**Background**

Bomb squads need a tracked bomb disposal robot that goes in ahead of the technician. It has to look, lift, carry and, if need be, fire a disruptor at a device. The squads carry it in a van and take it through ordinary buildings.

**Goals**

- Lift and carry 29 kg close to the robot. Pick objects up off the floor.
- Reach 500 mm ahead of the tracks at the height of a car's sill, and 1.4 m above the floor.
- Keep a disruptor aimed and ready while the robot holds something. The squads supply the disruptor: 1.9 kg, 28 mm barrel, electric firing. Its aiming light is 26 mm in diameter.
- Climb stairs of 40 degrees, also with the payload, and drive at 1.5 m/s on the flat.
- Show the operator the way ahead and behind, the grip and the aim.
- Work for 2 hours at a mean draw of 180 W, on 24 V.
- Allow the energy store to be changed in the field, without tools and without lifting the robot.

**Constraints**

- Stowed, it fits a van bay 1,200 mm long and 700 mm wide. The same width passes through doors.
- Mass ready to run: 89 kg.
- One stop button on the robot ends all driven movement and firing, but leaves the pictures live.
- No single command or failed contact may fire the disruptor.
- Loss of power must not drop the load.
- It works in rain and mud and is hosed down afterwards.
- Volume is 60 robots a year.
- Parts and assembly should cost no more than 30,000 euros a robot, without disruptor and operator's station.

## Design

## What 29 kg asks of the arm

The payload weighs 284 N. Gripped at the front finger pads it hangs 364 mm ahead of the wrist axis. That axis lies 660 mm from the boom's pivot drawn in, and 960 mm run out. I size every joint to hold the load level and run out, although the brief asks for it only close to the robot.

## Main choices

| Choice | Taken | Alternative | Why it loses |
|---|---|---|---|
| Tools | two booms side by side | one arm with both tools | 3.3 kg of disruptor, swivel, sight and camera at 0.96 m adds 31 N m, and the barrel aims wherever the claw points |
| Reach | boom slides 300 mm | fixed 960 mm boom | lying level, it stows about 1,290 mm long, over the 1,200 mm bay |
| Lift | two 3,500 N actuators per boom | one | needs 4,460 N |
| Tracks | belt on inflated tyres | hinged links on toothed wheels | many more pieces, plus a track tensioner |
| Energy | two lithium iron phosphate blocks | two lead-acid blocks | cheaper, but 6 kg heavier, and too weak for 2 hours |

Without the slide the fingertips would reach only 307 mm ahead of the tracks and 1.36 m high. Both booms use the same tubes, roots and wrists, so most pieces come in pairs.

## Tracks tensioned by air

Each side has three stock 230 mm wheels inside an endless belt. The belt's carcass is 19 mm shorter than the way round the full tyres, so inflation tensions it. At 1 bar on 50 mm of width that is 0.1 × 50 × 112 = 560 N in each run. Acetal skids between the tyres stop a stair's edge from pushing the belt in.

One 160 rpm gearmotor per side drives all three axles through roller chains, one to one. That gives 1.9 m/s. With the payload, a 40 degree stair takes 45 N m a side against 26 rated and 80 peak. Gearing down until the stair fell within the rating would leave 1.1 m/s, so on stairs the motors run at 1.7 times their rating, before losses. How long they bear that is open; if too short, stronger motors must go in. A sprung tail with two rollers supports the robot from behind.

## Joint by joint

| Axis | Needed | Available |
|---|---|---|
| Claw boom lift, level | 284 N × 1.32 m = 376 N m, plus about 70 own weight | 2 × 3,500 N × 0.10 m = 700 N m; 507 at 70 degrees |
| Extension | about 950 N, estimated | 1,000 N |
| Wrist pitch | 103 N m, plus about 4 | 10 N m × 28 × 0.4 = 112 N m |
| Claw roll | payload 88 mm off axis: 25 N m | 10 × 49/19 = 25.8 N m, about 25 after friction |
| Grip | 284 N | 400 N |
| Tool swivel, tilted | at most 3 kg × 9.81 × 0.15 m = 4.4 N m | 10 N m |
| Camera pan and tilt | about 0.2 N m | 1 N m peak |

The tool boom has the same lift, slide and wrist drives, and carries only its tools.

**Slide.** A 36 × 3 mm tube runs in a guide ring at the boom's nose and on a rectangular piston that stops it turning. Run out, the guides are 131 mm apart. Payload bending at the ring is 226 N m on 2,370 mm³, or 95 MPa, against the 240 MPa that 6061-T6 bears. The extension's 5 % margin assumes greased guides with a friction of at most 0.2; if a measurement gives more, it needs a stronger actuator.

**Wrist.** A worm set of 28:1 holds at rest without a brake. Its wheel sees 112 / 0.035 = 3,200 N. The output shaft is hollow, so the head's wires leave on the axis.

**Claw.** A small motor turns a bronze nut on a Tr 8 × 1.5 screw: 2π × 4 N m × 0.37 / 1.5 mm = 6,200 N. Levers of 21 to 185.5 mm leave about 333 N between the pads after the pins' friction. At a friction of 0.6, two faces hold 400 N. The rubber pads are ribbed both ways, so that water and grease can get out from under the load. The screw locks itself, and a spring-applied brake holds the roll.

## Power, firing and cables

The batteries store 2 × 12.8 V × 20 Ah = 512 Wh. Common lithium blocks of this size give far less than the fuse's 100 A, so these have high-rate cells and protection to match. A 100 A fuse, an isolator and a contactor feed the tracks. Booms, brakes, firing and the mast camera's servos also sit behind a relay. The stop button opens both coils, while radio and cameras stay live.

A shot needs the arming key, the firing board's own relay and a second relay that the control board switches. Until all three act, the line is shorted. It runs as a screened pair with plugs that fit nothing else.

Each arm's bundle runs under its boom, through an energy chain and into the hollow wrist shaft. A slip ring feeds the grip motor, so the claw rolls endlessly. The mast's cable runs up its post. Five cameras look ahead from the mast and nose, to the rear, at the claw and along the barrel.

## Pieces for sixty robots a year

The volume repays almost no tooling, so sheet, bar and tube do the work. The belt's mould is the exception: its cleats cannot be cut economically.

| Pieces | Material | Process | What it asks of the shape |
|---|---|---|---|
| Hull belly, sides, top frame | aluminium 5052-H32, 4, 6 and 8 mm | laser, bend, weld, powder coat | flat sides close one bent belly |
| Motor brackets | 5052-H32, 8 mm | laser, bend | one blank, bent either way |
| Boom cheeks, root plates | aluminium 6061-T6 | laser, ream | flat outlines |
| Boom and inner tubes | 6061-T6 | saw, drill | constant section |
| Wrist housings | 6061-T6 | mill, bore | open on one side |
| Fingers | aluminium 7075-T6 | laser, mill | lever, slot and pin hole in one set-up |
| Axles | 42CrMo4 | turn, mill, grind | round, with keyseats |
| Roll gears | steel C45 | turn, hob, harden | room for the hob |
| Grip nut and blocks, pivot bushes | phosphor bronze | turn or mill | plain sliding faces |
| Skids, boom pistons, drawer slides | acetal | mill | thick sections |
| Track belts | natural rubber on polyester | press in a mould | draft on the cleats |
| Finger pads | natural rubber | cut from cross-ribbed sheet | one thickness |

Motors, actuators, worm sets, wheels, chains, bearings and cameras are catalogue parts.

## Assembly and service

1. Weld and coat the hull. Fit skids, sockets and the drive amplifier. Bolt in the axle cartridges, then motors and chains.
2. Fit the wheels, pull the belts over soft tyres and inflate them.
3. Fit tray, boards and inside wiring. Close the deck and add the rails.
4. Build the booms on the bench, reaming and dowelling their roots. Pin them in place.
5. Add mast, tail and outside wiring, then push in the battery drawer.

Four thumb screws release the drawer, which unplugs itself as it slides out of the nose. Once the mast is off and the rear plugs and the deck's upright screws are out, the deck lifts away with rails and booms on it.

## Against the brief

| Target | Verdict |
|---|---|
| 29 kg, close in | to be tested: with the load's centre at the pads every joint holds it by calculation, but the wrist has only 5 % to spare, so a load centred over 16 mm beyond them must hang from a lowered claw, or the wrist gets a stronger gearmotor; wet or greasy grip is open too, and below a friction of 284 / (2 × 333) = 0.43 the load slips; the pads are ribbed against that, still to be tested wet and greasy; if the load slips there, pads or grip force must change |
| Floor pick-up | met with the boom run out past the hull: wrist 334 mm up, claw 405 mm long |
| 500 mm ahead, 1.4 m high | met: 607 mm with the boom level and the wrist 334 mm up, and 1.64 m |
| Disruptor ready while gripping | met: separate boom, 28 and 26 mm clamps |
| 1.5 m/s | met: 1.9 m/s at rated motor speed |
| 40 degree stairs | not shown: the motors' heating, and the balance over tracks and tail with the payload, have to be worked out, then tested |
| Views | met: five cameras |
| 2 h at 180 W, 24 V | met: 360 of 512 Wh, which leaves 30 % for cold and age; lead-acid blocks of 480 Wh would give only about 70 % at this rate, 336 Wh |
| Battery change | met: no tools, no lifting of the robot |
| 1,200 × 700 mm | met with the claw folded and the disruptor swung back: 1,038 × 614 mm |
| 89 kg | missed: about 95.5 kg, estimated, with batteries of 2.9 kg each, where lead-acid ones of 5.9 would make it 101.5; 6.5 kg must still come off hull, rails and booms, whose strength has to be worked out anew for it |
| Stop and firing safety | met in the circuit, though for the tracks only while the contactor works, with faults to be tested; if it welds, only the brakes hold the tracks, 4 × 20 = 80 N m a side against 80 at the motors' peak, so the stop button must also open a second cut-off for them; the mast camera's servos sit behind the relay too, as it could otherwise still pan and tilt after a stop, and the camera's own supply takes one more core up the mast |
| Load held without power | missed at the wrist: screws, worms and the roll brake hold at rest, but the wrist's worm locks with little margin when shaken; its motor must get a brake like the roll's, 0.1 × 196 = 19.6 N m against 107 / 28 = 3.8 N m, in a longer housing; how that clears the end of the energy chain, and how two more wires reach the brake, has to be worked out |
| Rain, mud and hosing | to be tested, also with mud between tyres and belts; the lift, extension and swivel actuators have no protection class yet, so types sealed against hosing must be specified |
| 60 a year | met: one mould, otherwise general machines |
| 30,000 euros | not costed, and the lithium blocks add to it; part prices and assembly hours must be added up before release; served by catalogue drives, shared boom pieces and little tooling |

The weak spots are the mass, the thin margins of extension, wrist and roll, and balance. With 29 kg run out level, the robot stands with an estimated 1.15 to 1.25 against tipping, so there it must creep. At 89 kg that falls to as little as 1.15 × 89 / 95.5 = 1.07, so the control board must stop slide, lift and wrist before they carry a heavy load too far out; how far out is safe has to be worked out. Force sensors at the feet of the claw boom's lift actuators must tell it the load, as these lock themselves and draw no current while they hold.

The model that follows does not have the wrist brake, the tracks' second cut-off, the force sensors and the reach limit yet, and they hold up its release for safety. So do the 6.5 kg still to come off, as with them it misses your mass.

design.py (build123d, millimetres) builds the pieces and their assembly, and ends with product, the parts list, where each made piece names the folder of its shop programs. Its other words: bodies: what moves as one, the first standing still; joins: how the copies of a body hold; joints: a tree, each at 0 in the pose drawn; stops: copies that meet at the end of a range; loops: pins that close a linkage; couples: gears, screws, belts and cables; rolls: how it runs on the floor; order: each copy with the way it comes from, and how far; show: about six seconds of the product at work; along: threaded on before the wire is fixed; yearly: how many are made in a year; spec: the ratings, loads, sizes and flows of such a product; drives: what moves each axis; tools: tool points with their payload; harnesses: wires and cables with their ends, holds and runs, cut to length; tolerances: datums, sizes and fits that matter, by piece. Part 1 of 5:

FILE: design.py
"""Tracked bomb disposal robot: six tyres in two rubber tracks, a claw boom, a tool boom and a camera mast."""

import math
from collections import defaultdict
from contextlib import contextmanager

from build123d import *


# ---- Pose and ranges
CLAW_LIFT, CLAW_OUT, CLAW_PITCH, CLAW_ROLL = 28, 58, 69, 55
TOOL_LIFT, TOOL_OUT, TOOL_TILT = 1, 0, 0
CAMERA_DIP = 15
LIFT_RANGE, STROKE, PITCH_RANGE, TILT_RANGE = (-2, 70), 300, (-110, 160), (-60, 60)
FINGER_SWING, TAIL_SWING = 32, 60

# ---- Hull
HULL_REAR, HULL_FRONT, HULL_HALF = -390, 370, 200
BELLY_Z, HULL_TOP, HULL_BEVEL = 64, 196, 46
BELLY_T, BELLY_BEND, SIDE_T, FRAME_T, GASKET_T, DECK_T = 4, 6, 6, 8, 1, 3
FLOOR_Z, FRAME_Z, INNER_HALF = BELLY_Z + BELLY_T, HULL_TOP + FRAME_T, HULL_HALF - SIDE_T
DECK_Z = FRAME_Z + GASKET_T + DECK_T
DECK_REAR, DECK_FRONT = -352, 320
HATCH_REAR, HATCH_FRONT, HATCH_HALF, SEAL_W = -330, 299, 168, 5
RAIL, RAIL_LENGTH, RAIL_YS = 40, 704, (-180, -50, 50, 180)  # 40 series profile with 8 mm slots
SLOT_W, SLOT_LIP, SLOT_DEPTH = 8.2, 4.3, 12.2
RAIL_BOLT_XS = (-341, -124, 93, 310)
RAIL_Z, RAIL_TOP = DECK_Z + RAIL / 2, DECK_Z + RAIL
DECK_SCREWS = [(x, y) for x in (RAIL_BOLT_XS[0], RAIL_BOLT_XS[-1]) for y in (-115, 115)]
DECK_NUTS = [(x, y) for x in RAIL_BOLT_XS[1:3] for y in RAIL_YS[1:3]]
FRAME_BOLTS = [(x, y) for x in RAIL_BOLT_XS for y in RAIL_YS if (x, y) not in DECK_NUTS] + DECK_SCREWS
BUFFERS = [(110, -105), (110, 105)]
TOW_EYE_Y, TOW_EYE_Z = 132, 132
SIDE_SCREWS = [(-195, 188), (-175, 188)]  # they close the threads for an accessory's bracket
SKID_TOP, SKID_H, SKID_TOP_W, SKID_FOOT_W, SKID_L = 115, 53, 33, 72, 66
SKID_T, SKID_BEND, SKID_LEG, SKID_ARM = 6, 8, 48, 78
SKID_WALL_SCREWS = [(x, z) for x in (-9, 9) for z in (20, 40)]
SKID_SCREW_YS = (38, 68)

# ---- Running gear; places along an axle are measured from the hull's middle
AXLE_Z, AXLE_PITCH, WHEEL_Y = 135, 294, 258
SKID_Y = WHEEL_Y - SKID_L / 2
AXLE_XS = {"rear": -AXLE_PITCH, "middle": 0, "front": AXLE_PITCH}
TYRE_R, TYRE_W, RIM_R, RIM_HALF, DISC_T, TREAD_BLOCKS = 115, 86, 52, 30, 4, 36
WHEEL_PCD = 66
BELT_T, BELT_W, CLEATS, CLEAT_H, CLEAT_FOOT, CLEAT_TOP = 6, 86, 32, 17, 27, 17
TYRE_SQUEEZE, CARCASS_T = 3, 2
GUIDE_T, GUIDE_BEND, GUIDE_W, GUIDE_GAP, GUIDE_LEG, RIVET_Y, RIVET_HOLE = 3, 3, 18, 92, 42, 33, 5.2
AXLE_D, AXLE_IN, AXLE_OUT, HUB_IN, HUB_BORE = 20, 139, 272, 241, 17
AXLE_BEARING_YS, HOUSING_IN, HOUSING_OUT, HOUSING_D, HOUSING_PCD = (189, 215), 186, 240, 58, 74
CHAIN_PITCH, SPROCKET_TEETH, ROLLER_D, TOOTH_W, CHAIN_YS = 9.525, 20, 6.35, 5.3, (178, 157)  # ISO 606 06B
SPROCKET_R = CHAIN_PITCH / 2 / math.sin(math.pi / SPROCKET_TEETH)
MOTOR_X, MOTOR_FACE, MOTOR_BOLTS, MOTOR_BRACKET_T, MOTOR_BRACKET_BEND = -142.2, 130, 60, 8, 12
MOTOR_BRACKET_W, MOTOR_TOE, MOTOR_BASE_XS, MOTOR_BASE_W = 80, 66, (-165, 88), 45  # the base ends short of the tray's pillar
MOTOR_FOOT_YS, MOTOR_FOOT_EDGE = (30, 56), 10
MOTOR_FEET = [(x, y) for x in (-28, 28) for y in MOTOR_FOOT_YS] + [(x - math.copysign(MOTOR_FOOT_EDGE, x), MOTOR_FOOT_YS[0]) for x in MOTOR_BASE_XS]
IDLER_TEETH, LUG_W, LUG_H, LUG_T, LUG_Y = 13, 40, 64, 6, sum(CHAIN_YS) / 2  # the chain tensioners
IDLER_R, IDLER_OUT = CHAIN_PITCH / 2 / math.sin(math.pi / IDLER_TEETH), CHAIN_YS[0] - LUG_Y - LUG_T / 2

# ---- Batteries and electronics
BATTERY, BATTERY_XS, BATTERY_POLE = (181, 167, 77), (18.5, 199.5), (75.5, 50)  # 12 V 20 Ah blocks on their sides
PAN_REAR, PAN_FRONT, PAN_HALF, PAN_T, PAN_SIDE, DRAWER_Z = -81, 299, 88.5, 2, 26, 75.5  # their drawer
BATTERY_Z, PAN_H = DRAWER_Z + PAN_T, PAN_T + BATTERY[2]
STRAP_W, STRAP_SLOT_Z, SIDE_PAD_X, FUSE, FUSE_Z, FUSE_FEET = 25, 17, 48, (64, 24, 24), 110, [(0, -20), (0, 20)]
BAY_SILL, BAY_TOP, BAY_HALF = 11, 157, 104  # its opening in the nose; the sill is measured up the bevel
DOOR_SILL, DOOR_TOP, DOOR_HALF, DOOR_T, DOOR_GAP, DOOR_GASKET_T = 4.5, 168, 126, 3, 4, 6
DOOR_SCREW_Y, DOOR_SCREW_Z, DOOR_SCREW_SILL = 116, 146, 36  # a pair in the wall and a pair in the bevel
HANDLE_SCREWS, DOOR_PILLARS = [(-48, 135), (48, 135)], [(y, z) for y in (-72, 72) for z in (124, 146)]
DOOR_PILLAR_L = HULL_FRONT + DOOR_GAP - PAN_FRONT
SLIDE_XS, SLIDE_SCREWS = (-35, 305), [(x, PAN_HALF + 6.5) for x in (10, 260)]
CONNECTOR_L, CONNECTOR_W, CONNECTOR_ZS, CONNECTOR_SCREWS = 22, 40, (92, 146), [(-114, -13), (-114, 13)]
PLUG_STUDS, FUSE_STUDS = [(y, sum(CONNECTOR_ZS) / 2) for y in (-28, 28)], [(y, FUSE_Z + z) for y, z in FUSE_FEET]
PILLARS, PILLAR_L, TRAY_T = [(x, y) for x in (-45, 235) for y in (-112, 112)], 90, 3
TRAY_Z = FLOOR_Z + PILLAR_L
TRAY_TOP, BOARD_Z, BOARD_T = TRAY_Z + TRAY_T, TRAY_Z + 8, 1.6
BOARD, BOARD_HOLES = (130, 90), [(x, y) for x in (-60, 0, 60) for y in (-40, 40)]
SMALL_BOARD, SMALL_BOARD_HOLES = (90, 80), [(x, y) for x in (-40, 40) for y in (-35, 35)]
ARM_BOARDS, CONTROL_BOARD, FIRING_BOARD = {"claw": (-20, -78), "tool": (-20, 78)}, (130, -70), (238, 80)
RADIO, CONTACTOR, FUSE_BLOCK, AMPLIFIER = (130, 70), (250, -30), (255, -98), (-225, 0)
RADIO_HOLES, CONTACTOR_HOLES, FUSE_BLOCK_HOLES = [(0, -36), (0, 36)], [(0, -29), (0, 29)], [(-18, 0), (18, 0)]
AMPLIFIER_HOLES = [(x, y) for x in (-38, 38) for y in (-32, 32)]
SOCKET_X, ARM_SOCKET_Y, LIFT_SOCKET_YS, MAST_SOCKET_YS, AERIAL_SOCKET_YS = -370, 135, (-174, -98, 98, 174), (22, 60), (-22, -50)
FRONT_CAMERA_X, VENT_Y, ISOLATOR, ARMING_KEY = 342, -74, (-150, 168), (150, 168)  # the switches in the front wall
STOP_BUTTON, FIRING_SOCKET, SMA_THREAD = (42, 132), (168, 145), 6.35  # in the rear wall, clear of the booms; SMA is 1/4-36 UNS
TIE_MOUNTS = {"claw tie": ("Track motor-1", (MOTOR_X, -112, AXLE_Z + 40)), "claw lift tie": ("Track motor-1", (MOTOR_X, -72, AXLE_Z + 40)),
              "tool tie": ("Track motor-2", (MOTOR_X, 72, AXLE_Z + 40)), "tool lift tie": ("Track motor-2", (MOTOR_X, 112, AXLE_Z + 40)),
              "amplifier tie": ("Drive amplifier-1", (-255, 0, FLOOR_Z + 26)),
              **{name: ("Electronics tray-1", (x, y, TRAY_TOP)) for name, x, y in (
                  ("loom tie", 20, -20), ("signal tie", -70, -20), ("feed tie", 20, 0), ("power tie", -70, 0), ("aerial tie", -70, 20), ("nose tie", 250, 20),
                  ("front tie", 222, -121))}}
WALL_TIES = {"wall tie": (104, 152), "lift wall tie": (74, 166)}
FIRING_TIE_XS, FIRING_TIE_Z, PACK_TIES, PACK_LEAD_ZS = (-280, -90, 100), 186, [(-25, 144), (120, 132), (260, 116)], (97, 144)
DECK_TIE_X, HEAD_TIE, ROOT_TIE_Z, RAM_TIE = -262, (-24, 8), -62, (11, -54)

# ---- Tail
TAIL_HINGE, TAIL_AXLE, STRUT_TOP, STRUT_FOOT = (-406, 115), (-585, 36), (-406, 190), (-545, 44)
TAIL_T, TAIL_GAP, TAIL_BRACKET_T, TAIL_BOLT_ZS = 5, 16, 15, (134, 168)
TAIL_W, TAIL_HEEL, STRUT_ROD_L = TAIL_GAP + 2 * TAIL_T, (-390, 71), 106
TAIL_HOLES = [(STRUT_FOOT[0] + 24 + 19 * k, TAIL_AXLE[1] + 6 + 5.8 * k) for k in range(7)]
ROLLER_R, ROLLER_W, ROLLER_HUB, ROLLER_Y = 24, 22, 16, 68

# ---- Booms: x along the boom from its pivot
PIVOT_X, PIVOT_Z, BOOM_Y, PIVOT_D = -329, 330, 115, 20
BOOM_W, BOOM_H, BOOM_WALL, BOOM_MID, BOOM_START, BOOM_END = 50, 64, 3, -14, 20, 490
BOOM_TOP, BOOM_UNDER = BOOM_MID + BOOM_H / 2, BOOM_MID - BOOM_H / 2
PLUG_W, PLUG_H = BOOM_W - 2 * BOOM_WALL - 0.4, BOOM_H - 2 * BOOM_WALL - 0.4
ROOT_T, ROOT_END, LEVER, ROOT_LOBE = 6, 70, (80, 68), (45, -82)
ROOT_SCREWS = [(x, z) for x in (32, 61) for z in (6, -34)]
# Two dowels, reamed through plates, tube and block together, carry the lift. Run out with 29 kg a plate takes 2190 N at 87 off their middle:
# 5200 N on a dowel's end, which is 66 MPa in shear and 173 MPa on the tube's wall, of the 385 that it bears
ROOT_DOWELS, ROOT_DOWEL_D = [(46.5, BOOM_MID + z) for z in (-21, 21)], 10
CHEEK_T, CHEEK_IN, CHEEK_R, CHEEK_BOLT_XS, KEEPER_T, KEEPER_PCD = 12, 33, 23, (2, 76), 3, 11
PIVOT_BUSH_END = CHEEK_IN - 0.5  # leaves room for the stock thickness of cheeks and root plates
LIFT_BASE, LIFT_Y, EYE_W, LIFT_BOLT_X = (-35, 267), 54, 18, 24
LIFT_BOLT_Y = RAIL_YS[3] - BOOM_Y - LIFT_Y
CHEEK_DOWEL_X, THRUST_DOWEL_D = sum(CHEEK_BOLT_XS) / 2, 12  # dowels take the actuators' thrust into the rails
TUBE_D, TUBE_WALL, TUBE_Z, TUBE_START, TUBE_END = 36, 3, -8, 72, 536
PISTON_L, PISTON_DOWELS, PISTON_PLAY, NOSE_IN = 24, (7, 17), 0.3, 44
NOSE_OUT, SLEEVE_D, SLEEVE_END = 12, 44, 46
NOSE_BORE, WIPER_D, WIPER_START = TUBE_D + 1.5, 40, 41.5
NOSE_BUSH_D, NOSE_BUSH_START, NOSE_BUSH_L, NOSE_GROOVE_L = 39.2, 10, 30, 30.2  # a guide strip of 30 x 1.5 in its groove
NOSE_BOLTS = [(469, -35), (481, -35)]
SIDE_PLATE_X, SIDE_PLATE_L, SIDE_PLATE_H, SIDE_PLATE_T, SIDE_PLATE_SCREW = 289, 346, 54, 1, 150
TAIL_PIN_X, PLUG_PIN_X, LEAD_HOLE_D = 50, 516, 14
ROOT_SLOPE = (Vector(-18, 0, -14), Vector(8, 0, BOOM_UNDER))
LEAD_HOLE, LEAD_WAY = (2 * ROOT_SLOPE[0] + 3 * ROOT_SLOPE[1]) / 5, (ROOT_SLOPE[1] - ROOT_SLOPE[0]).cross(Vector(0, 1, 0)).normalized()
BOOM_CLIP_XS, CHEEK_CLIP = (150, 380), (12, -26)
CHAIN_FIXED_X, CHAIN_MOVING_X, CHAIN_BEND_X, CHAIN_H, CHAIN_W, CHAIN_LINK, CHAIN_END, RISER_H = 428, -172, 130, 16, 24, 20, 14, 5
CHAIN_SCREWS = [(7, -8), (7, 8)]
HARNESS_D = {"claw": 6.2, "tool": 7.4}

# ---- Wrists: x and z from the pitch axis
WRIST_X, WRIST_Z, WRIST_HALF, COVER_T = 660, 4, 26, 3
WRIST_TOP, WRIST_NOSE, WRIST_REAR, WRIST_SEAT_X = 72, 44, -200, -120
WRIST_OUTLINE = [(WRIST_NOSE, WRIST_TOP, 3), (WRIST_REAR, WRIST_TOP, 3), (WRIST_REAR, 43, 6), (-176, 23, 10), (WRIST_SEAT_X, 23, 8.5),
                 (WRIST_SEAT_X, -32, 3), (-10, -WRIST_NOSE, 60), (WRIST_NOSE, -WRIST_NOSE, 43)]
COVER_SCREWS = [(-194, 65), (-150, 28), (-100, 27), (-24, 66), (24, 66), (-52, 14), (-46, -33), (39, 22)]
CHAIN_R = (WRIST_Z + WRIST_TOP + RISER_H - BOOM_TOP) / 2
PLUG_SCREW_XS, WRIST_SOCKET_Z = (-95, -60), 54
WORM_MODULE, WHEEL_TEETH, WHEEL_W, WHEEL_D, WORM_D, WORM_HALF = 2.5, 28, 24, 77, 30, 18  # a stock worm set of 50 centres
WORM_Z, WORM_LEAD, WORM_ANGLE = (WORM_D + WORM_MODULE * WHEEL_TEETH) / 2, math.pi * WORM_MODULE, math.degrees(math.atan(WORM_MODULE / WORM_D))
WORM_SEAT, WRIST_MOTOR_X, MOTOR_PLATE_T, MOTOR_PLATE_SCREW = 23, -67, 8, 11
WORM_JOURNAL, WHEEL_HEX, TANG_W, TANG_XS, COUPLING_SCREW_X = 12.005, 21, 6, (-44, -36), -52  # the journals are k5
WRIST_BEARING_Y, CARRIER_D, CARRIER_STEP, CARRIER_FACE = 12.5, 81, -17, -28
CARRIER_SEAL_D = 30  # the shaft's circlip goes in through the seal's bore
SENSOR_D, SENSOR_T, SENSOR_PCD, SENSOR_SHAFT, SENSOR_FLAT, SENSOR_SOCKET = 52, 8, 44, 16, 7.3, (0, -30, -4.5)
SHAFT_END, CARRIER_PCD = CARRIER_FACE - SENSOR_T, 68
COVER_PLUG = (-170, 46)
ELBOW_TURN, ELBOW_NUT, ELBOW_R, ELBOW_CAP, ELBOW_THREAD_L = 110, 4, 18, 12, 11  # the harness leaves the shaft so many degrees above the head's own direction
WORM_SHIM_T = 0.5  # a pack of DIN 988 shims, picked at assembly, sets the end play of the worm's bearings
WORM_CAP_SCREWS = [(y, z) for y in (-17, 17) for z in (-16, 16)]
GEARMOTOR_D, GEARMOTOR_L, GEARMOTOR_PCD, GEARMOTOR_PILOT, GEARMOTOR_SHAFT = 32, 90, 26, 19, 8
FLANGE_Y, FLANGE_T, FLANGE_D, FLANGE_PCD = 32, 5, 56, 42

# ---- Claw: z along the roll axis from the pitch axis, x away from the wrist
ROLL_Y, CASE_W, CASE_H, CASE_WALL, CASE_REAR, CASE_FRONT = 63, 86, 64, 4, -36, 147
CASE_NEAR = FLANGE_Y - ROLL_Y
CASE_MID = CASE_NEAR + CASE_W / 2
CORE_W, CORE_H = CASE_W - 2 * CASE_WALL - 0.4, CASE_H - 2 * CASE_WALL - 0.4
ROLL_BLOCK_Z, ROLL_BEARING_ZS, GEAR_PLATE_Z, CLAW_PLATE_T = 101, (105, 140), 77, 4
ROLL_TEETH, ROLL_GEAR_ZS, ROLL_KEY_Y, ROLL_KEY_Z = (49, 19), (84, 89, 99), 13.3, 94.5  # module 1
PINION_ZS, PINION_JOURNAL, PINION_BUSH_D, PINION_BUSH_L = (79.3, 88, 100.7), 15, 19, 30
SPINDLE_D, SPINDLE_BORE, SPINDLE_REAR, SLIP_RING_Z = 30, 25.2, 46, -18
SLIP_RING_SOCKET, SLIP_RING_TAGS = (-6.25, 0, SLIP_RING_Z - 8), SLIP_RING_Z + 3.5
BRAKE_D, BRAKE_L, BRAKE_SOCKET = 22, 20, (-12, 0, -GEARMOTOR_L - 13)  # on the roll's gearmotor
ROLL_MOTOR_X = sum(ROLL_TEETH) / 2
CLAW_CORNERS = [(x, y) for x in (-22, 46) for y in (-23, 23)]
NOSE_PLATE_SCREWS = [(CASE_MID, CLAW_CORNERS[0][1]), *CLAW_CORNERS[1:]]  # a driver reaches them past the fork
CASE_SCREW_Y, CASE_SCREW_Z, CAP_SCREW_Z, SLIP_RING_Y = 19, 126, -31, 21
CLAW_CAMERA_X, CLAW_CAMERA_Z, CLAW_CAMERA_FEET = 6, 114, 23
CAMERA_LEAD = (-15, CASE_H / 2, 10)
FINGER_Z, FINGER_X, FINGER_T, FINGER_L, PINCH, LEVER_T, PALM_T, PALM_D, FORK_Z = 178, 21, 15, 227, 150, 5, 30, 64, 155
PAD_L, PAD_T, PAD_GROOVE = 45, 3, 1.2
GRIP_MOTOR_Z, GRIP_MOTOR_L, GRIP_GEARHEAD_D, GRIP_GEARHEAD_L, GRIP_CAN_D, GRIP_MOTOR_PCD = 82, 83, 26, 36, 22, 19
GRIP_RING_T, GRIP_RING_SEAT, GRIP_RING_PIN = 10, 6.5, 4
GRIP_THREAD, GRIP_PITCH, GRIP_THREAD_L, THRUST_ZS, GRIP_HEAD_D, GRIP_HEAD_Z = 8, 1.5, 36, (143, 147), 20, 151  # Tr 8 x 1.5
GRIP_PIN_D, GRIP_BLOCK, GRIP_BLOCK_R, TONGUE_Z = 10, 14, 2.8, 153.5
GRIP_HALF = FINGER_X * math.tan(math.radians(FINGER_SWING / 2))

# ---- Tool head: from the tilt axis
TOOL_ARM_T, TURRET, TURRET_Z, TURRET_T, TURRET_PCD = 10, (-115, 67), 108, 8, 44
SWIVEL_SCREWS = [(x, z) for x in (-136, -94) for z in (32, 78)]
BARREL_Z, BARREL_D, SIGHT_Z, SIGHT_D, JAW_L, JAW_W, JAW_H = 46, 28, 104, 26, 32, 22, 130  # above the turret plate
JAW_SCREWS = [(x, z) for x in (-8, 8) for z in (22, 76, 123)]
JAW_FEET, AIM_SCREW_ZS, AIM_REAR = [(-9, 12), (9, 12)], (10, 64), -34
SADDLE_Y = -34  # off the swivel's axis, so that the camera passes the wrist with the barrel either way
AIM_SOCKET, SWIVEL_SOCKET, SWIVEL_FIRING_SOCKET = (AIM_REAR + 7, 56, 12), *[(TURRET[0] + 87, TURRET[1] + 4, z) for z in (70, 40)]

# ---- Mast: from the pivot line, on the hull's middle
POST_D, POST_TOP, PAN_Z, POST_SHOULDER, MAST_FOOT_H = 32, 546, 612, -8, 40
MAST_SCREWS = [(x, y) for x in (-15, 15) for y in (-22, 22)]
KNOB_Z, POST_EXIT_Z, ANTENNA_Z, VIDEO_Z, BRACKET_T = 534, 300, 382, 462, 8
MAST_TRAVEL, KNOB_TIP_D, POST_GROOVE_R = PAN_Z + POST_SHOULDER - POST_TOP, 4, 12
ANTENNA_AT, VIDEO_AT, REAR_CAMERA_X = (72, 0), (-32, -24), -58  # the lowered head sweeps a radius of 54.7, 3.8 short of the antenna
ANTENNA_STUD, ANTENNA_JACK = 14, 8
PAN_BEARING_ZS, PAN_GEAR_ZS, PAN_WEB_ZS = (-4, 3), (12.5, 15, 20), (13, 14.5)
PAN_BASE_H, YOKE_HALF, YOKE_GAP, YOKE_W, YOKE_FLOOR, TILT_Z, PAN_TEETH = 48, 50, 32, 36, 5, 123, 22
YOKE_SCREWS = [(x, y) for x in (-14, 14) for y in (-11, 22)]
YOKE_PLATE_T, YOKE_PLATE_SCREWS, WINDOW_D, WINDOW_T = 1.5, [(x, z) for z in (12, 126) for x in (-12, 12)], 27, 2
HEAD_L, HEAD_W, HEAD_H = 104, 60, 54
HEAD_SCREWS = [(x, y) for x in (-48.5, 48.5) for y in (-23, 23)]
LENS_SCREWS, LAMP_AT = [(-12, -12), (12, 12)], (36, 18)
SERVO_FACE_HOLES, SERVO_BACK_HOLES, HORN_HOLES = [(-6, -19), (6, -19)], [(0, -2), (0, 6)], [(-5, 0), (5, 0)]
INTERCOM_SCREWS, INTERCOM_AT = [(-12, -46), (-12, -26)], (-34, 52)

LEAD_IN = 0.5
COARSE = {3: 0.5, 4: 0.7, 5: 0.8, 6: 1, 8: 1.25, 10: 1.5, 12: 1.75}
CLEAR = {3: 3.4, 4: 4.5, 5: 5.5, 6: 6.6, 8: 9}
BEARINGS = {"6204": (20, 47, 14), "7301": (12, 37, 12), "6804": (20, 32, 7), "6806": (30, 42, 7), "6904": (20, 37, 9), "6905": (25, 42, 9), "686": (6, 13, 5)}  # all sealed
SEAT = {size: round(d - (0.02 if d >= 30 else 0.01), 2) for size, (_, d, _) in BEARINGS.items()}  # the outer rings are pressed in
X, Y, Z, ORIGIN = Vector(1, 0, 0), Vector(0, 1, 0), Vector(0, 0, 1), Vector(0, 0, 0)
ADD, CUT = Mode.ADD, Mode.SUBTRACT


# ======== Sketches and features

def polar(r, degrees):
    return r * math.cos(math.radians(degrees)), r * math.sin(math.radians(degrees))


def circle_of(pcd, count, start=0):
    return [polar(pcd / 2, start + 360 * k / count) for k in range(count)]


def square_of(side):
    return [(x * side / 2, y * side / 2) for x in (-1, 1) for y in (-1, 1)]


def shifted(points, by):
    return [(x + by[0], y + by[1]) for x, y in points]


def level(points, z):
    return [(x, y, z) for x, y in points]


def outline(corners):
    """A sketch through corners (x, y) or (x, y, radius)."""
    with BuildSketch() as sketch:
        with BuildLine():
            Polyline(*[c[:2] for c in corners], close=True)
        make_face()
        for x, y, radius in (c for c in corners if len(c) > 2 and c[2]):
            fillet(sketch.vertices().sort_by_distance((x, y, 0))[0], radius)
    return sketch.sketch


def pad(corners, start, end, plane=Plane.XY, mode=ADD):
    """Extrudes an outline between two heights above a plane."""
    extrude(plane.offset(start) * outline(corners), end - start, dir=plane.z_dir, mode=mode)


def oblong(x0, x1, y0, y1, r=0):
    return [(x0, y0, r), (x1, y0, r), (x1, y1, r), (x0, y1, r)]


def centred(w, h, r=0, at=(0, 0)):
    return oblong(at[0] - w / 2, at[0] + w / 2, at[1] - h / 2, at[1] + h / 2, r)


def hexagon(across_flats):
    return circle_of(across_flats / math.cos(math.pi / 6), 6)


def turned(section, mode=ADD):
    """Revolves a half section (radius, z) about z."""
    revolve(Plane.XZ * outline(section), Axis.Z, mode=mode)


def stepped(start, *steps, lead=LEAD_IN, mode=ADD):
    """A shaft, or with CUT a bore, along z: steps are (diameter, end), with a lead-in chamfer at both ends."""
    section, z = [], start
    for d, end in steps:
        section += [(d / 2, z), (d / 2, end)]
        z = end
    if lead:
        (first, _), (last, _), way = section[0], section[-1], lead if mode == CUT else -lead
        section = [(first + way, start), (first, start + lead), *section[1:-1], (last, z - lead), (last + way, z)]
    turned([(0, start), *section, (0, z)], mode)


def bosses(points, way, d, length, mode=ADD):
    with Locations(*[Plane(origin=p, z_dir=way).location for p in points]):
        Cylinder(d / 2, length, align=(Align.CENTER, Align.CENTER, Align.MIN), mode=mode)


def holes(points, way, d, depth):
    bosses(points, way, d, depth, CUT)


def through(points, d, thickness):
    holes(level(points, 0), Z, d, thickness)


def tapped(points, way, size, depth, run_out=3):
    """Blind threads at their major diameter, with the tap drill run_out pitches deeper."""
    holes(points, way, size, depth)
    holes(points, way, round(size - COARSE[size] + 0.01, 1), depth + run_out * COARSE[size])


def countersinks(points, way, d):
    with Locations(*[Plane(origin=p, z_dir=way).location for p in points]):
        Cone(d / 2, 1, d / 2 - 1, align=(Align.CENTER, Align.CENTER, Align.MIN), mode=CUT)


def lead_ins(points, way, d):
    with Locations(*[Plane(origin=p, z_dir=way).location for p in points]):
        Cone(d / 2 + LEAD_IN, d / 2, LEAD_IN, align=(Align.CENTER, Align.CENTER, Align.MIN), mode=CUT)


def seat(point, way, d, depth):
    """A bore with its lead-in."""
    holes([point], way, d, depth)
    lead_ins([point], way, d)


def slot(plane, length, width, depth, turn=0, mode=CUT):
    with BuildSketch() as sketch:
        SlotOverall(length, width, rotation=turn)
    extrude(plane * sketch.sketch, depth, dir=plane.z_dir, mode=mode)


def keyseat(d, z, width, length):
    """DIN 6885 seat on the +y side of a shaft along z."""
    slot(Plane((0, d / 2 - width / 2 - 0.5, z), Z, Y), length, width, width)


def keyway(d, width, start, end):
    """DIN 6885 keyway on the +y side of a bore along z."""
    pad(oblong(-width / 2, width / 2, 0, d / 2 + width / 2 - 0.2), start, end, mode=CUT)


def gear_sketch(module, teeth, backlash, helix=0):
    """Involute teeth of 20 degrees, the first on +x."""
    slant = math.cos(math.radians(helix))
    pitch, pressure = module * teeth / 2 / slant, math.atan(math.tan(math.radians(20)) / slant)
    base, root, tip = pitch * math.cos(pressure), pitch - 1.25 * module, pitch + module

    def half(r):
        roll = math.acos(min(base / r, 1))
        return math.degrees(math.pi / 2 / teeth - backlash / 2 / pitch + math.tan(pressure) - pressure - math.tan(roll) + roll)

    foot = max(base, root + 0.3 * module)
    flank = [foot + (tip - foot) * k / 4 for k in range(5)]
    heel = half(foot) + math.degrees(0.15 * module / root)
    with BuildLine() as tooth:
        for hand in (-1, 1):
            Line(polar(root, hand * heel), polar(foot, hand * half(foot)))
            Spline(*[polar(r, hand * half(r)) for r in flank])
        ThreePointArc(polar(tip, -half(tip)), (tip, 0), polar(tip, half(tip)))
        Line(polar(root, heel), polar(root, 360 / teeth - heel))
    return Face(Wire([Rot(0, 0, 360 * k / teeth) * edge for k in range(teeth) for edge in tooth.edges()]))


def angle_section(leg, arm, t, r):
    """A sheet bent square: the arm along +x, the leg along +y, the outer corner at the origin."""
    return [(0, 0, r + t), (arm, 0), (arm, t), (t, t, r), (t, leg), (0, leg)]


def swung(point, about, degrees):
    """A point (x, z) raised about another."""
    dx, dz = point[0] - about[0], point[1] - about[1]
    return shifted([polar(math.hypot(dx, dz), math.degrees(math.atan2(dz, dx)) + degrees)], about)[0]


def lever_pin(lift):
    return shifted([swung(LEVER, (0, 0), lift)], (PIVOT_X, PIVOT_Z))[0]


LIFT_SHUT, LIFT_OPEN = (math.dist(LIFT_BASE, lever_pin(a)) for a in LIFT_RANGE)
STRUT_OPEN, STRUT_SHUT = (math.dist(STRUT_TOP, swung(STRUT_FOOT, TAIL_HINGE, -a)) for a in (0, TAIL_SWING))


def round_loop(span, r, s):
    """The place at distance s along a loop round two wheels, clockwise from the top of the left one: x along it, y outward."""
    half = span + math.pi * r
    far, s = divmod(s % (2 * half), half)
    wrap = math.degrees(max(s - span, 0) / r)
    return Rot(0, 0, 180 * far) * Pos(min(s, span) - span / 2, 0) * Rot(0, 0, -wrap) * Pos(0, r)


BELT_R = TYRE_R - TYRE_SQUEEZE + BELT_T
CLEAT_PITCH = (4 * AXLE_PITCH + 2 * math.pi * BELT_R) / CLEATS
CLEAT_PLACES = [round_loop(2 * AXLE_PITCH, BELT_R, AXLE_PITCH + k * CLEAT_PITCH) for k in range(CLEATS)]
GUIDE_PLACES = [round_loop(2 * AXLE_PITCH, BELT_R, AXLE_PITCH + (k + 0.5) * CLEAT_PITCH) for k in range(0, CLEATS, 2)]


# ======== Hull

def hull_section(inset=0, r=0):
    """The hull's side view from the top of the rear wall round to the top of the front wall."""
    k, knee = inset * math.tan(math.pi / 8), BELLY_Z + HULL_BEVEL
    return [(HULL_REAR + inset, HULL_TOP), (HULL_REAR + inset, knee + k, r), (HULL_REAR + HULL_BEVEL + k, BELLY_Z + inset, r),
            (HULL_FRONT - HULL_BEVEL - k, BELLY_Z + inset, r), (HULL_FRONT - inset, knee + k, r), (HULL_FRONT - inset, HULL_TOP)]


MOTOR_FLOOR_SCREWS = {hand: [(MOTOR_X + x, hand * (MOTOR_FACE + MOTOR_BRACKET_T - y)) for x, y in MOTOR_FEET] for hand in (-1, 1)}
MAST_BOLTS = shifted(MAST_SCREWS, (PIVOT_X, 0))
SLIDE_FLOOR_SCREWS = [(x, hand * y) for x, y in SLIDE_SCREWS for hand in (-1, 1)]


def hatch(more=0):
    """The opening under the deck, with the tongue that carries the mast; so much wider all round."""
    half = [(HATCH_FRONT + more, HATCH_HALF + more, 12 + more), (HATCH_REAR - more, HATCH_HALF + more, 12 + more),
            (HATCH_REAR - more, 34 - more, 8 + more), (PIVOT_X + 26 - more, 34 - more, 8 - more)]
    return half + [(x, -y, r) for x, y, r in half[::-1]]


def on_bevel(sill, out):
    """The point (x, z) so far up the nose's bevel, and so far outside it."""
    return swung((HULL_FRONT - HULL_BEVEL + sill, BELLY_Z - out), (HULL_FRONT - HULL_BEVEL, BELLY_Z), 45)


def nose_line(sill, top, out):
    """The hull's front in side view, so far outside it: from a sill on the bevel round the knee to a height."""
    return [on_bevel(sill, out), hull_section(-out, BELLY_BEND + BELLY_T + out)[4], (HULL_FRONT + out, top)]


def door_screws(out):
    """Each pair of the door's screws: its points, so far outside the hull, and its way out."""
    rows = ((HULL_FRONT + out, DOOR_SCREW_Z), X), (on_bevel(DOOR_SCREW_SILL, out), (X - Z).normalized())
    return [([(x, y, z) for y in (-DOOR_SCREW_Y, DOOR_SCREW_Y)], way) for (x, z), way in rows]


def nose_panel(sill, top, half, inner, outer, mode=ADD):
    pad(nose_line(sill, top, outer) + nose_line(sill, top, inner)[::-1], -half, half, Plane.XZ, mode)


def on_wall(x, points):
    return [(x, y, z) for y, z in points]


def make_hull_belly():
    with BuildPart() as belly:
        pad(hull_section(0, BELLY_BEND + BELLY_T) + hull_section(BELLY_T, BELLY_BEND)[::-1], -INNER_HALF, INNER_HALF, Plane.XZ)
        holes(level(MOTOR_FLOOR_SCREWS[-1] + MOTOR_FLOOR_SCREWS[1], BELLY_Z), Z, 7, BELLY_T)
        holes(level(shifted(AMPLIFIER_HOLES, AMPLIFIER), BELLY_Z), Z, CLEAR[4], BELLY_T)
        holes(level(PILLARS + CONNECTOR_SCREWS + SLIDE_FLOOR_SCREWS, BELLY_Z), Z, CLEAR[5], BELLY_T)
        holes([(HULL_REAR, y, TOW_EYE_Z) for y in (-TOW_EYE_Y, TOW_EYE_Y)] + [(HULL_REAR, 0, z) for z in TAIL_BOLT_ZS], X, CLEAR[8], BELLY_T)
        nose_panel(BAY_SILL, BAY_TOP, BAY_HALF, -BELLY_T - 1, 1, CUT)
        for points, out in door_screws(0):
            holes(points, -out, 8.7, BELLY_T)  # seats of M6 clinch standoffs
        for at, d in ((ISOLATOR, 22.4), (ARMING_KEY, 16.4)):
            holes([(HULL_FRONT, *at)], -X, d, BELLY_T)
        for at, d in ((STOP_BUTTON, 22.4), (FIRING_SOCKET, 14.4)):
            holes([(HULL_REAR, *at)], X, d, BELLY_T)
    return belly.part


def make_hull_side():
    with BuildPart() as side:
        pad(hull_section(0, BELLY_BEND + BELLY_T), 0, SIDE_T)
        for x in AXLE_XS.values():
            through([(x, AXLE_Z)], HOUSING_D + 0.4, SIDE_T)
            through(shifted(circle_of(HOUSING_PCD, 4, 45), (x, AXLE_Z)), CLEAR[6], SIDE_T)
        for x in (-AXLE_PITCH / 2, AXLE_PITCH / 2):
            through(shifted(SKID_WALL_SCREWS, (x, SKID_TOP)), 5, SIDE_T)
        through(SIDE_SCREWS, 5, SIDE_T)
    return side.part


def make_top_frame():
    with BuildPart() as frame:
        pad(oblong(HULL_REAR, HULL_FRONT, -HULL_HALF, HULL_HALF, 2), 0, FRAME_T)
        pad(hatch(), 0, FRAME_T, mode=CUT)
        through(FRAME_BOLTS, 6, FRAME_T)
        through(MAST_BOLTS, 5, FRAME_T)
        through([(SOCKET_X, y) for y in (-ARM_SOCKET_Y, ARM_SOCKET_Y)], 22.4, FRAME_T)
        through([(SOCKET_X, y) for y in LIFT_SOCKET_YS + MAST_SOCKET_YS] + [(FRONT_CAMERA_X, 0)], 16.4, FRAME_T)
        through([(SOCKET_X, y) for y in AERIAL_SOCKET_YS], 6.5, FRAME_T)
        through([(SOCKET_X, VENT_Y)], 8.4, FRAME_T)
    return frame.part


def make_deck_shim():
    """The bolts clamp through it, and it sets the gasket's squeeze."""
    with BuildPart() as shim:
        pad(oblong(DECK_REAR, DECK_FRONT, -HULL_HALF, HULL_HALF, 3), 0, GASKET_T)
        pad(hatch(SEAL_W + 0.5), 0, GASKET_T, mode=CUT)
        through(FRAME_BOLTS + MAST_BOLTS, 7, GASKET_T)
    return shim.part


def make_deck_gasket():  # closed-cell foam, squeezed by a third
    with BuildPart() as gasket:
        pad(hatch(SEAL_W), 0, 1.5 * GASKET_T)
        pad(hatch(), 0, 1.5 * GASKET_T, mode=CUT)
    return gasket.part


def make_deck():
    with BuildPart() as deck:
        pad(oblong(DECK_REAR, DECK_FRONT, -HULL_HALF, HULL_HALF, 3), 0, DECK_T)
        through(FRAME_BOLTS + MAST_BOLTS, 7, DECK_T)
        through(DECK_NUTS + BUFFERS, 8.7, DECK_T)  # seats of M6 clinch nuts
    return deck.part


def rail_section():
    """The rail's outline, and its hollows."""
    h, neck = RAIL / 2, SLOT_W / 2
    face = [(h - 1, h), (neck, h), (neck, h - SLOT_LIP), (6.5, h - SLOT_LIP), (6.5, 18), (10.5, 18), (10.5, 12.3), (6, h - SLOT_DEPTH)]
    face = [(h, h - 1)] + face + [(-x, y) for x, y in face[:0:-1]]
    corner = [(12, 12), (18.3, 12), (18.3, 18.3), (12, 18.3)]
    quarter = lambda points, k: [tuple(round(v, 2) for v in swung(p, (0, 0), 90 * k)) for p in points]
    return [p for k in range(4) for p in quarter(face, k)], [quarter(corner, k) for k in range(4)] + [[c[:2] for c in centred(10.5, 10.5)]]


def make_deck_rail():
    skin, hollows = rail_section()
    with BuildPart() as rail:
        pad(skin, -RAIL_LENGTH / 2, RAIL_LENGTH / 2, Plane.YZ)
        for hollow in hollows:
            pad(hollow, -RAIL_LENGTH / 2, RAIL_LENGTH / 2, Plane.YZ, CUT)
        mouths = [(x, 0, RAIL / 2) for x in RAIL_BOLT_XS]
        holes(mouths, -Z, CLEAR[6], RAIL)
        holes(mouths, -Z, 11, SLOT_LIP + 1)  # the heads pass the lips
        holes([(LIFT_BASE[0], 0, RAIL / 2)], -Z, THRUST_DOWEL_D - 0.02, RAIL)
        holes([(PIVOT_X + CHEEK_DOWEL_X, RAIL / 2, 0)], -Y, THRUST_DOWEL_D - 0.02, RAIL)
    return rail.part


def make_skid_bracket():
    with BuildPart() as bracket:
        pad(angle_section(SKID_LEG, SKID_ARM, SKID_T, SKID_BEND), -SKID_TOP_W / 2, SKID_TOP_W / 2, Plane.YZ)
        holes([(x, 0, z) for x, z in SKID_WALL_SCREWS], Y, CLEAR[5], SKID_T)
        through([(0, y) for y in SKID_SCREW_YS], CLEAR[6], SKID_T)
    return bracket.part


def make_skid():
    """Keeps a stair's edge from pushing the track in between two tyres."""
    with BuildPart() as skid:
        pad([(-SKID_FOOT_W / 2, -SKID_H, 2), (SKID_FOOT_W / 2, -SKID_H, 2), (SKID_TOP_W / 2, 0, 2), (-SKID_TOP_W / 2, 0, 2)], 0, SKID_L)
        tapped([(0, 0, y + HULL_HALF - SKID_Y) for y in SKID_SCREW_YS], -Y, 6, 18)
    return skid.part


def make_battery_pan():
    def channel(start, end, height):
        return [(start, height), (start, 0, 2 * PAN_T), (end, 0, 2 * PAN_T), (end, height), (end - PAN_T, height),
                (end - PAN_T, PAN_T, PAN_T), (start + PAN_T, PAN_T, PAN_T), (start + PAN_T, height)]

    relief = 3 * PAN_T
    with BuildPart() as pan:
        pad(channel(PAN_REAR, PAN_FRONT, PAN_H), relief - PAN_HALF, PAN_HALF - relief, Plane.XZ)
        pad(channel(-PAN_HALF, PAN_HALF, PAN_SIDE), PAN_REAR + relief, PAN_FRONT - relief, Plane.YZ)
        for x in BATTERY_XS:
            pad(centred(130, 116, 12, (x, 0)), 0, PAN_T, mode=CUT)
            slot(Plane((x, -PAN_HALF, STRAP_SLOT_Z - 2), X, Y), STRAP_W + 5, 4, 2 * PAN_HALF)
        for x, way, studs in ((PAN_FRONT, -X, DOOR_PILLARS + FUSE_STUDS), (PAN_REAR, X, PLUG_STUDS)):  # seats of M5 clinch studs, flush inside
            holes([(x, y, z - DRAWER_Z) for y, z in studs], way, 5, PAN_T)
    return pan.part


def make_battery_door():
    with BuildPart() as door:
        nose_panel(DOOR_SILL, DOOR_TOP, DOOR_HALF, DOOR_GAP, DOOR_GAP + DOOR_T)
        holes(on_wall(HULL_FRONT + DOOR_GAP, DOOR_PILLARS + HANDLE_SCREWS), X, CLEAR[5], DOOR_T)
        for points, out in door_screws(DOOR_GAP):
            holes(points, out, 7, DOOR_T)
    return door.part


def make_door_gasket():
    """Closed-cell EPDM foam, squeezed from 6 to 4 until the door meets its standoffs: 60 kPa, or 145 N at each of the four screws.
    A degree of mismatch between the bends of door and hull takes 1 of those 2 mm at the sill."""
    with BuildPart() as gasket:
        nose_panel(DOOR_SILL, DOOR_TOP, DOOR_HALF, DOOR_GAP - DOOR_GASKET_T, DOOR_GAP)
        nose_panel(BAY_SILL + 4, BAY_TOP, BAY_HALF, -DOOR_GASKET_T, DOOR_GASKET_T, CUT)
        for points, out in door_screws(DOOR_GAP):
            holes(points, -out, 9, DOOR_GASKET_T)
    return gasket.part


def make_drawer_slide():  # with a lead-in at either end, so that it serves on both sides
    (rear, front), guide, outside = SLIDE_XS, PAN_HALF + 0.5, PAN_HALF + 12.5
    with BuildPart() as slide:
        pad(oblong(rear, front, PAN_HALF - 14, outside), 0, DRAWER_Z - FLOOR_Z)
        pad([(rear, outside), (rear, guide + 5), (rear + 20, guide), (front - 20, guide), (front, guide + 5), (front, outside)], 0, 16)
        through(SLIDE_SCREWS, 5, 16)
    return slide.part


def make_battery_pad():  # squeezed from 10 to 7; with each block 2 mm over or under its length, to 5 or 9
    with BuildPart() as cushion:
        pad(centred(130, 40, 5), 0, 10)
    return cushion.part


def make_battery_side_pad():  # squeezed from 4 to 3
    with BuildPart() as cushion:
        pad(centred(60, 20, 5), 0, 4)
    return cushion.part


BOARD_POSTS = [p for at in (*ARM_BOARDS.values(), CONTROL_BOARD) for p in shifted(BOARD_HOLES, at)] + shifted(SMALL_BOARD_HOLES, FIRING_BOARD)
TRAY_SCREWS = shifted(RADIO_HOLES, RADIO) + shifted(CONTACTOR_HOLES, CONTACTOR) + shifted(FUSE_BLOCK_HOLES, FUSE_BLOCK)


def make_electronics_tray():
    with BuildPart() as tray:
        pad(oblong(-94, 286, -128, 128, 10), 0, TRAY_T)
        for at in (*ARM_BOARDS.values(), CONTROL_BOARD):
            pad(centred(100, 44, 8, at), 0, TRAY_T, mode=CUT)
        through(PILLARS, CLEAR[5], TRAY_T)
        through(BOARD_POSTS, 4.2, TRAY_T)
        through(TRAY_SCREWS, 3, TRAY_T)
    return tray.part


def make_firing_board():
    with BuildPart() as board:
        pad(centred(*SMALL_BOARD), 0, BOARD_T)
        through(SMALL_BOARD_HOLES, 3.2, BOARD_T)
    return board.part


def make_control_board():
    with BuildPart() as board:
        pad(centred(*BOARD), 0, BOARD_T)
        through(BOARD_HOLES, 3.2, BOARD_T)
    return board.part


def make_arm_board():  # the control board's outline
    return make_control_board()


# ======== Running gear

CIRCLIP_Y = AXLE_BEARING_YS[1] + BEARINGS["6204"][2]


def make_bearing_housing():
    with BuildPart() as housing:
        stepped(HOUSING_IN, (HOUSING_D, HULL_HALF), (88, HULL_HALF + 10), (HOUSING_D - 2, HOUSING_OUT))
        stepped(HOUSING_IN, (41, AXLE_BEARING_YS[0]), (SEAT["6204"], CIRCLIP_Y), (49.5, CIRCLIP_Y + 1.85), (SEAT["6204"], HOUSING_OUT), mode=CUT)  # DIN 472 groove
        holes(level(circle_of(HOUSING_PCD, 4, 45), HULL_HALF), Z, 6, 10)
    return housing.part


SPROCKET_KEY_Y, HUB_KEY_Y = 161, 256


def make_axle():
    with BuildPart() as axle:
        stepped(AXLE_IN, (AXLE_D, AXLE_BEARING_YS[0] + BEARINGS["6204"][2]), (25, AXLE_BEARING_YS[1]), (AXLE_D, HUB_IN), (HUB_BORE - 0.03, AXLE_OUT - 0.5))
        keyseat(AXLE_D, SPROCKET_KEY_Y, 6, 36)
        keyseat(HUB_BORE, HUB_KEY_Y, 5, 25)
        tapped([(0, 0, AXLE_OUT - 0.5)], -Z, 8, 15.5)
    return axle.part


def make_wheel_hub():
    seat = WHEEL_Y - DISC_T / 2
    with BuildPart() as hub:
        stepped(HUB_IN, (36, seat - 12), (82, seat), (30, AXLE_OUT))
        stepped(HUB_IN, (HUB_BORE, AXLE_OUT), mode=CUT)
        keyway(HUB_BORE, 5, HUB_IN, AXLE_OUT)
        holes(level(circle_of(WHEEL_PCD, 4, 20), seat), -Z, 8, 12)
    return hub.part


def make_motor_bracket(hand):  # its long base spreads the chains' pull over the belly; one blank is bent either way
    height, half, ends = AXLE_Z - FLOOR_Z, MOTOR_BRACKET_W / 2, sorted(-hand * x for x in MOTOR_BASE_XS)
    with BuildPart() as bracket:
        pad(angle_section(height + half, MOTOR_TOE, MOTOR_BRACKET_T, MOTOR_BRACKET_BEND), *ends, Plane.YZ)
        for edge, end in zip((-half, half), ends):
            waste = oblong(edge, 2 * end, MOTOR_BASE_W, 2 * height, 15)
            pad(waste, -MOTOR_BRACKET_T, 0, Plane.XZ, CUT)
            pad(waste, 0, MOTOR_BRACKET_T, mode=CUT)
        holes([(0, 0, height)], Y, 40.4, MOTOR_BRACKET_T)
        holes([(x, 0, height + z) for x, z in square_of(MOTOR_BOLTS)], Y, CLEAR[6], MOTOR_BRACKET_T)
        through([(-hand * x, y) for x, y in MOTOR_FEET], 6, MOTOR_BRACKET_T)
    return bracket.part


def make_tensioner_lug():  # the idler goes up its slot as the chain wears: 20 mm take up 1 % of the longest
    with BuildPart() as lug:
        pad([(-LUG_W / 2, 0), (LUG_W / 2, 0), (LUG_W / 2, LUG_H, 5), (-LUG_W / 2, LUG_H, 5)], 0, LUG_T)
        slot(Plane((0, LUG_H, 0)), 2 * (LUG_H - 13), 8.4, LUG_T, 90)
    return lug.part


def rivet_holes():
    with Locations(*[at * Pos(0, -BELT_T / 2, z) * Rot(90, 0, 0) for at in GUIDE_PLACES for z in (-RIVET_Y, RIVET_Y)]):
        Cylinder(RIVET_HOLE / 2, BELT_T + 2, mode=CUT)


def make_track_belt(drilled=True):
    """The tread, which is vulcanised onto its carcass."""
    with BuildPart() as belt:
        with BuildSketch():
            SlotCenterToCenter(2 * AXLE_PITCH, 2 * BELT_R)
            with Locations(*CLEAT_PLACES):
                Polygon((-CLEAT_FOOT / 2, -1), (CLEAT_FOOT / 2, -1), (CLEAT_TOP / 2, CLEAT_H), (-CLEAT_TOP / 2, CLEAT_H), align=None)
            SlotCenterToCenter(2 * AXLE_PITCH, 2 * (BELT_R - BELT_T + CARCASS_T), mode=CUT)
        extrude(amount=BELT_W / 2, both=True)
        if drilled:
            rivet_holes()
    return belt.part


def make_track_carcass(drilled=True):  # stretches 0.4 % at the drive's peak pull of 700 N
    with BuildPart() as carcass:
        with BuildSketch():
            SlotCenterToCenter(2 * AXLE_PITCH, 2 * (BELT_R - BELT_T + CARCASS_T))
            SlotCenterToCenter(2 * AXLE_PITCH, 2 * (BELT_R - BELT_T), mode=CUT)
        extrude(amount=BELT_W / 2, both=True)
        if drilled:
            rivet_holes()
    return carcass.part


def make_track_guide():
    """Lies across the belt between two cleats, and reaches down both sidewalls."""
    inner, outer = GUIDE_GAP / 2, GUIDE_GAP / 2 + GUIDE_T
    with BuildPart() as guide:
        pad([(-outer, GUIDE_LEG), (-outer, 0, GUIDE_BEND + GUIDE_T), (outer, 0, GUIDE_BEND + GUIDE_T), (outer, GUIDE_LEG), (inner, GUIDE_LEG),
             (inner, GUIDE_T, GUIDE_BEND), (-inner, GUIDE_T, GUIDE_BEND), (-inner, GUIDE_LEG)], -GUIDE_W / 2, GUIDE_W / 2, Plane.YZ)
        fillet(guide.edges().filter_by(Axis.Y).group_by(Axis.Z)[-1], 7)
        slot(Plane((0, -outer, 26), Z, Y), 23, 8, 2 * outer)
        through([(0, -RIVET_Y), (0, RIVET_Y)], RIVET_HOLE, GUIDE_T)
    return guide.part

# ======== Tail

def make_tail_bracket():
    (x, low), (_, high) = TAIL_HINGE, STRUT_TOP
    with BuildPart() as bracket:
        pad([(HULL_REAR, low - 11, 2), (HULL_REAR, high + 10, 2), (x - 10, high + 10, 9), (x - 10, high - 5, 9), (x - 3, high - 14, 6),
             (x - 3, low + 20, 8), (x - 11, low + 8, 9), (x - 11, low - 11, 10)], 0, TAIL_BRACKET_T)
        through([TAIL_HINGE, STRUT_TOP], 8.1, TAIL_BRACKET_T)
        tapped([(HULL_REAR, z, TAIL_BRACKET_T / 2) for z in TAIL_BOLT_ZS], -X, 8, 14, run_out=1.6)
    return bracket.part


def make_tail_plate():
    """Its heel lies above the belly, and its lower edge clears the floor until the robot stands on a stair of 40 degrees."""
    (hx, hz), (ax, az) = TAIL_HINGE, TAIL_AXLE
    with BuildPart() as plate:
        pad([(ax - 13, az - 12, 11), (ax + 56, az - 6, 60), (*TAIL_HEEL, 20), (hx + 11, hz + 12, 10), (hx - 8, hz + 12, 10), (hx - 72, az + 34, 120),
             (ax + 56, az + 18, 60), (ax - 13, az + 12, 11)], 0, TAIL_T)
        through([TAIL_HINGE, STRUT_FOOT], 8.1, TAIL_T)
        through([TAIL_AXLE], 10.2, TAIL_T)
        through(TAIL_HOLES, 8.5, TAIL_T)
    return plate.part


TAIL_HALF = ROLLER_Y + ROLLER_HUB / 2 + 0.3


def make_tail_axle():
    with BuildPart() as axle:
        stepped(-TAIL_HALF + 1, (10, TAIL_HALF - 1))
        for hand in (-1, 1):
            tapped([(0, 0, hand * (TAIL_HALF - 1))], -hand * Z, 6, 12)
    return axle.part


def make_tail_spacer():
    with BuildPart() as spacer:
        stepped(0, (20, TAIL_GAP))
        stepped(0, (10.2, TAIL_GAP), lead=0, mode=CUT)
    return spacer.part


def make_tail_sleeve():
    start = TAIL_GAP / 2 + TAIL_T
    with BuildPart() as sleeve:
        stepped(start, (20, ROLLER_Y - ROLLER_HUB / 2 - 0.3), (13.85, TAIL_HALF))
        stepped(start, (10.2, TAIL_HALF), lead=0, mode=CUT)
    return sleeve.part


def make_tail_roller():
    half = [(0, ROLLER_HUB / 2), (13, ROLLER_HUB / 2), (16, ROLLER_W / 2), (ROLLER_R, ROLLER_W / 2, 6)]
    with BuildPart() as roller:
        turned(half + [(r, -z, *rest) for r, z, *rest in half[::-1]])
        stepped(-ROLLER_HUB / 2, (14, ROLLER_HUB / 2), mode=CUT)
    return roller.part


# ======== Booms

def make_boom_cheek():
    foot, shoulder = DECK_Z - PIVOT_Z, RAIL_TOP - PIVOT_Z
    with BuildPart() as cheek:
        pad([(-CHEEK_R, foot, 2), (92, foot, 2), (92, shoulder - 4, 8), (CHEEK_R, shoulder + 6, 20), (CHEEK_R, CHEEK_R, 14), (-CHEEK_R, CHEEK_R, 14)], 0, CHEEK_T)
        seat(CHEEK_T * Z, -Z, PIVOT_D, CHEEK_T)
        through([(x, RAIL_Z - PIVOT_Z) for x in CHEEK_BOLT_XS], CLEAR[8], CHEEK_T)
        through([(CHEEK_DOWEL_X, RAIL_Z - PIVOT_Z)], THRUST_DOWEL_D + 0.1, CHEEK_T)
        through(INTERCOM_SCREWS, 4, CHEEK_T)
        through([CHEEK_CLIP], 3, CHEEK_T)
    return cheek.part


def make_pivot_shaft():
    half = CHEEK_IN + CHEEK_T
    with BuildPart() as shaft:
        stepped(-half, (PIVOT_D - 0.04, half))
        for hand in (-1, 1):
            tapped(level(circle_of(KEEPER_PCD, 3, 90), hand * half), -hand * Z, 4, 8.5)
    return shaft.part


def make_keeper_plate():
    with BuildPart() as keeper:
        bosses([ORIGIN], Z, 28, KEEPER_T)
        through(circle_of(KEEPER_PCD, 3, 90), CLEAR[4], KEEPER_T)
    return keeper.part


def make_pivot_bush():
    face = BOOM_W / 2 + ROOT_T
    with BuildPart() as bush:
        stepped(9, (24.04, face), (32, PIVOT_BUSH_END))
        stepped(9, (PIVOT_D + 0.03, PIVOT_BUSH_END), mode=CUT)
    return bush.part


def make_root_block():
    high, low = ROOT_SLOPE
    with BuildPart() as block:
        pad([(BOOM_START, BOOM_TOP), (high.X, BOOM_TOP, 17), (high.X, high.Z, 17), (low.X, low.Z, 6), (BOOM_START, BOOM_UNDER)], -BOOM_W / 2, BOOM_W / 2, Plane.XZ)
        pad(centred(PLUG_W, PLUG_H, 2, (0, BOOM_MID)), BOOM_START, ROOT_END, Plane.YZ)
        seat(BOOM_W / 2 * Y, -Y, 24, BOOM_W)
        seat((ROOT_END, 0, TUBE_Z), -X, 16.5, 46)  # takes the extension actuator's tail
        holes([(TAIL_PIN_X, -BOOM_W / 2, TUBE_Z)], Y, 5.98, BOOM_W)
        holes([(x, -PLUG_W / 2, z) for x, z in ROOT_DOWELS], Y, ROOT_DOWEL_D - 0.02, PLUG_W)
        holes([LEAD_HOLE], LEAD_WAY, LEAD_HOLE_D, 42)  # passes the actuator's plug, behind the tube's end
        for hand in (-1, 1):
            tapped([(x, hand * PLUG_W / 2, z) for x, z in ROOT_SCREWS], -hand * Y, 6, 12.5)
    return block.part


def make_root_plate():
    (lx, lz), (bx, bz) = LEVER, ROOT_LOBE
    with BuildPart() as plate:
        pad([(-24, 20, 20), (-24, -30, 20), (bx - 12, bz - 12, 11), (bx + 14, bz - 12, 11), (bx + 34, BOOM_UNDER, 12), (112, BOOM_UNDER, 8),
             (112, BOOM_TOP, 20), (lx + 12, lz + 16, 14), (lx - 14, lz + 16, 14), (30, 30, 30)], 0, ROOT_T)
        through([(0, 0)], 24.5, ROOT_T)
        through([LEVER], 16, ROOT_T)
        through(ROOT_SCREWS, CLEAR[6], ROOT_T)
        through(ROOT_DOWELS, ROOT_DOWEL_D - 0.02, ROOT_T)
        through([ROOT_LOBE], 8, ROOT_T)
    return plate.part


LEVER_CLIP_Y = LIFT_Y + EYE_W / 2 + 0.5


def make_lever_pin():
    half = [(20, BOOM_W / 2), (15.96, LIFT_Y - EYE_W / 2 - 0.5), (11.95, LEVER_CLIP_Y), (9, LEVER_CLIP_Y + 1.3), (11.95, LEVER_CLIP_Y + 4)]  # DIN 6799 groove
    other = [(d, -z) for (d, _), (_, z) in zip(half[:0:-1], half[-2::-1])]
    with BuildPart() as pin:
        stepped(-half[-1][1], *other, *half)
    return pin.part


def make_lift_bracket():
    height = LIFT_BASE[1] - RAIL_TOP
    with BuildPart() as bracket:
        pad(oblong(-36, 36, -18, LIFT_BOLT_Y + 12), 0, 7)
        pad([(-11, 7), (11, 7), (11, height + 10, 9), (-11, height + 10, 9)], -18, 18, Plane.XZ)
        pad(centred(30, EYE_W + 1), 7, 40, mode=CUT)
        holes([(0, -18, height)], Y, 10.1, 36)
        bolts = [(x, LIFT_BOLT_Y) for x in (-LIFT_BOLT_X, LIFT_BOLT_X)]
        through(bolts, CLEAR[8], 7)
        countersinks(level(bolts, 7), -Z, 18)
        holes([LIFT_BOLT_Y * Y], Z, THRUST_DOWEL_D + 0.1, 5.5)
    return bracket.part


def make_boom_tube():
    with BuildPart() as tube:
        pad(centred(BOOM_W, BOOM_H, 4, (0, BOOM_MID)), BOOM_START, BOOM_END, Plane.YZ)
        pad(centred(BOOM_W - 2 * BOOM_WALL, BOOM_H - 2 * BOOM_WALL, 1, (0, BOOM_MID)), BOOM_START, BOOM_END, Plane.YZ, CUT)
        holes([(x, -BOOM_W / 2, z) for x, z in (*ROOT_SCREWS, (TAIL_PIN_X, TUBE_Z))], Y, CLEAR[6], BOOM_W)
        holes([(x, -BOOM_W / 2, z) for x, z in ROOT_DOWELS], Y, ROOT_DOWEL_D - 0.02, BOOM_W)
        holes([(x, -BOOM_W / 2, z) for x, z in NOSE_BOLTS], Y, CLEAR[4], BOOM_W)
        holes([(SIDE_PLATE_X + SIDE_PLATE_SCREW, -BOOM_W / 2, BOOM_MID)], Y, 3, BOOM_W)
        holes([(x, 0, BOOM_UNDER) for x in BOOM_CLIP_XS], Z, 3, BOOM_WALL)
        holes(level(shifted(CHAIN_SCREWS, (CHAIN_FIXED_X, 0)), BOOM_TOP), -Z, 3, BOOM_WALL)
    return tube.part


def make_boom_side_plate():
    with BuildPart() as plate:
        slot(Plane.XY, SIDE_PLATE_L, SIDE_PLATE_H, SIDE_PLATE_T, mode=ADD)
        through([(SIDE_PLATE_SCREW, 0)], CLEAR[3], SIDE_PLATE_T)
    return plate.part
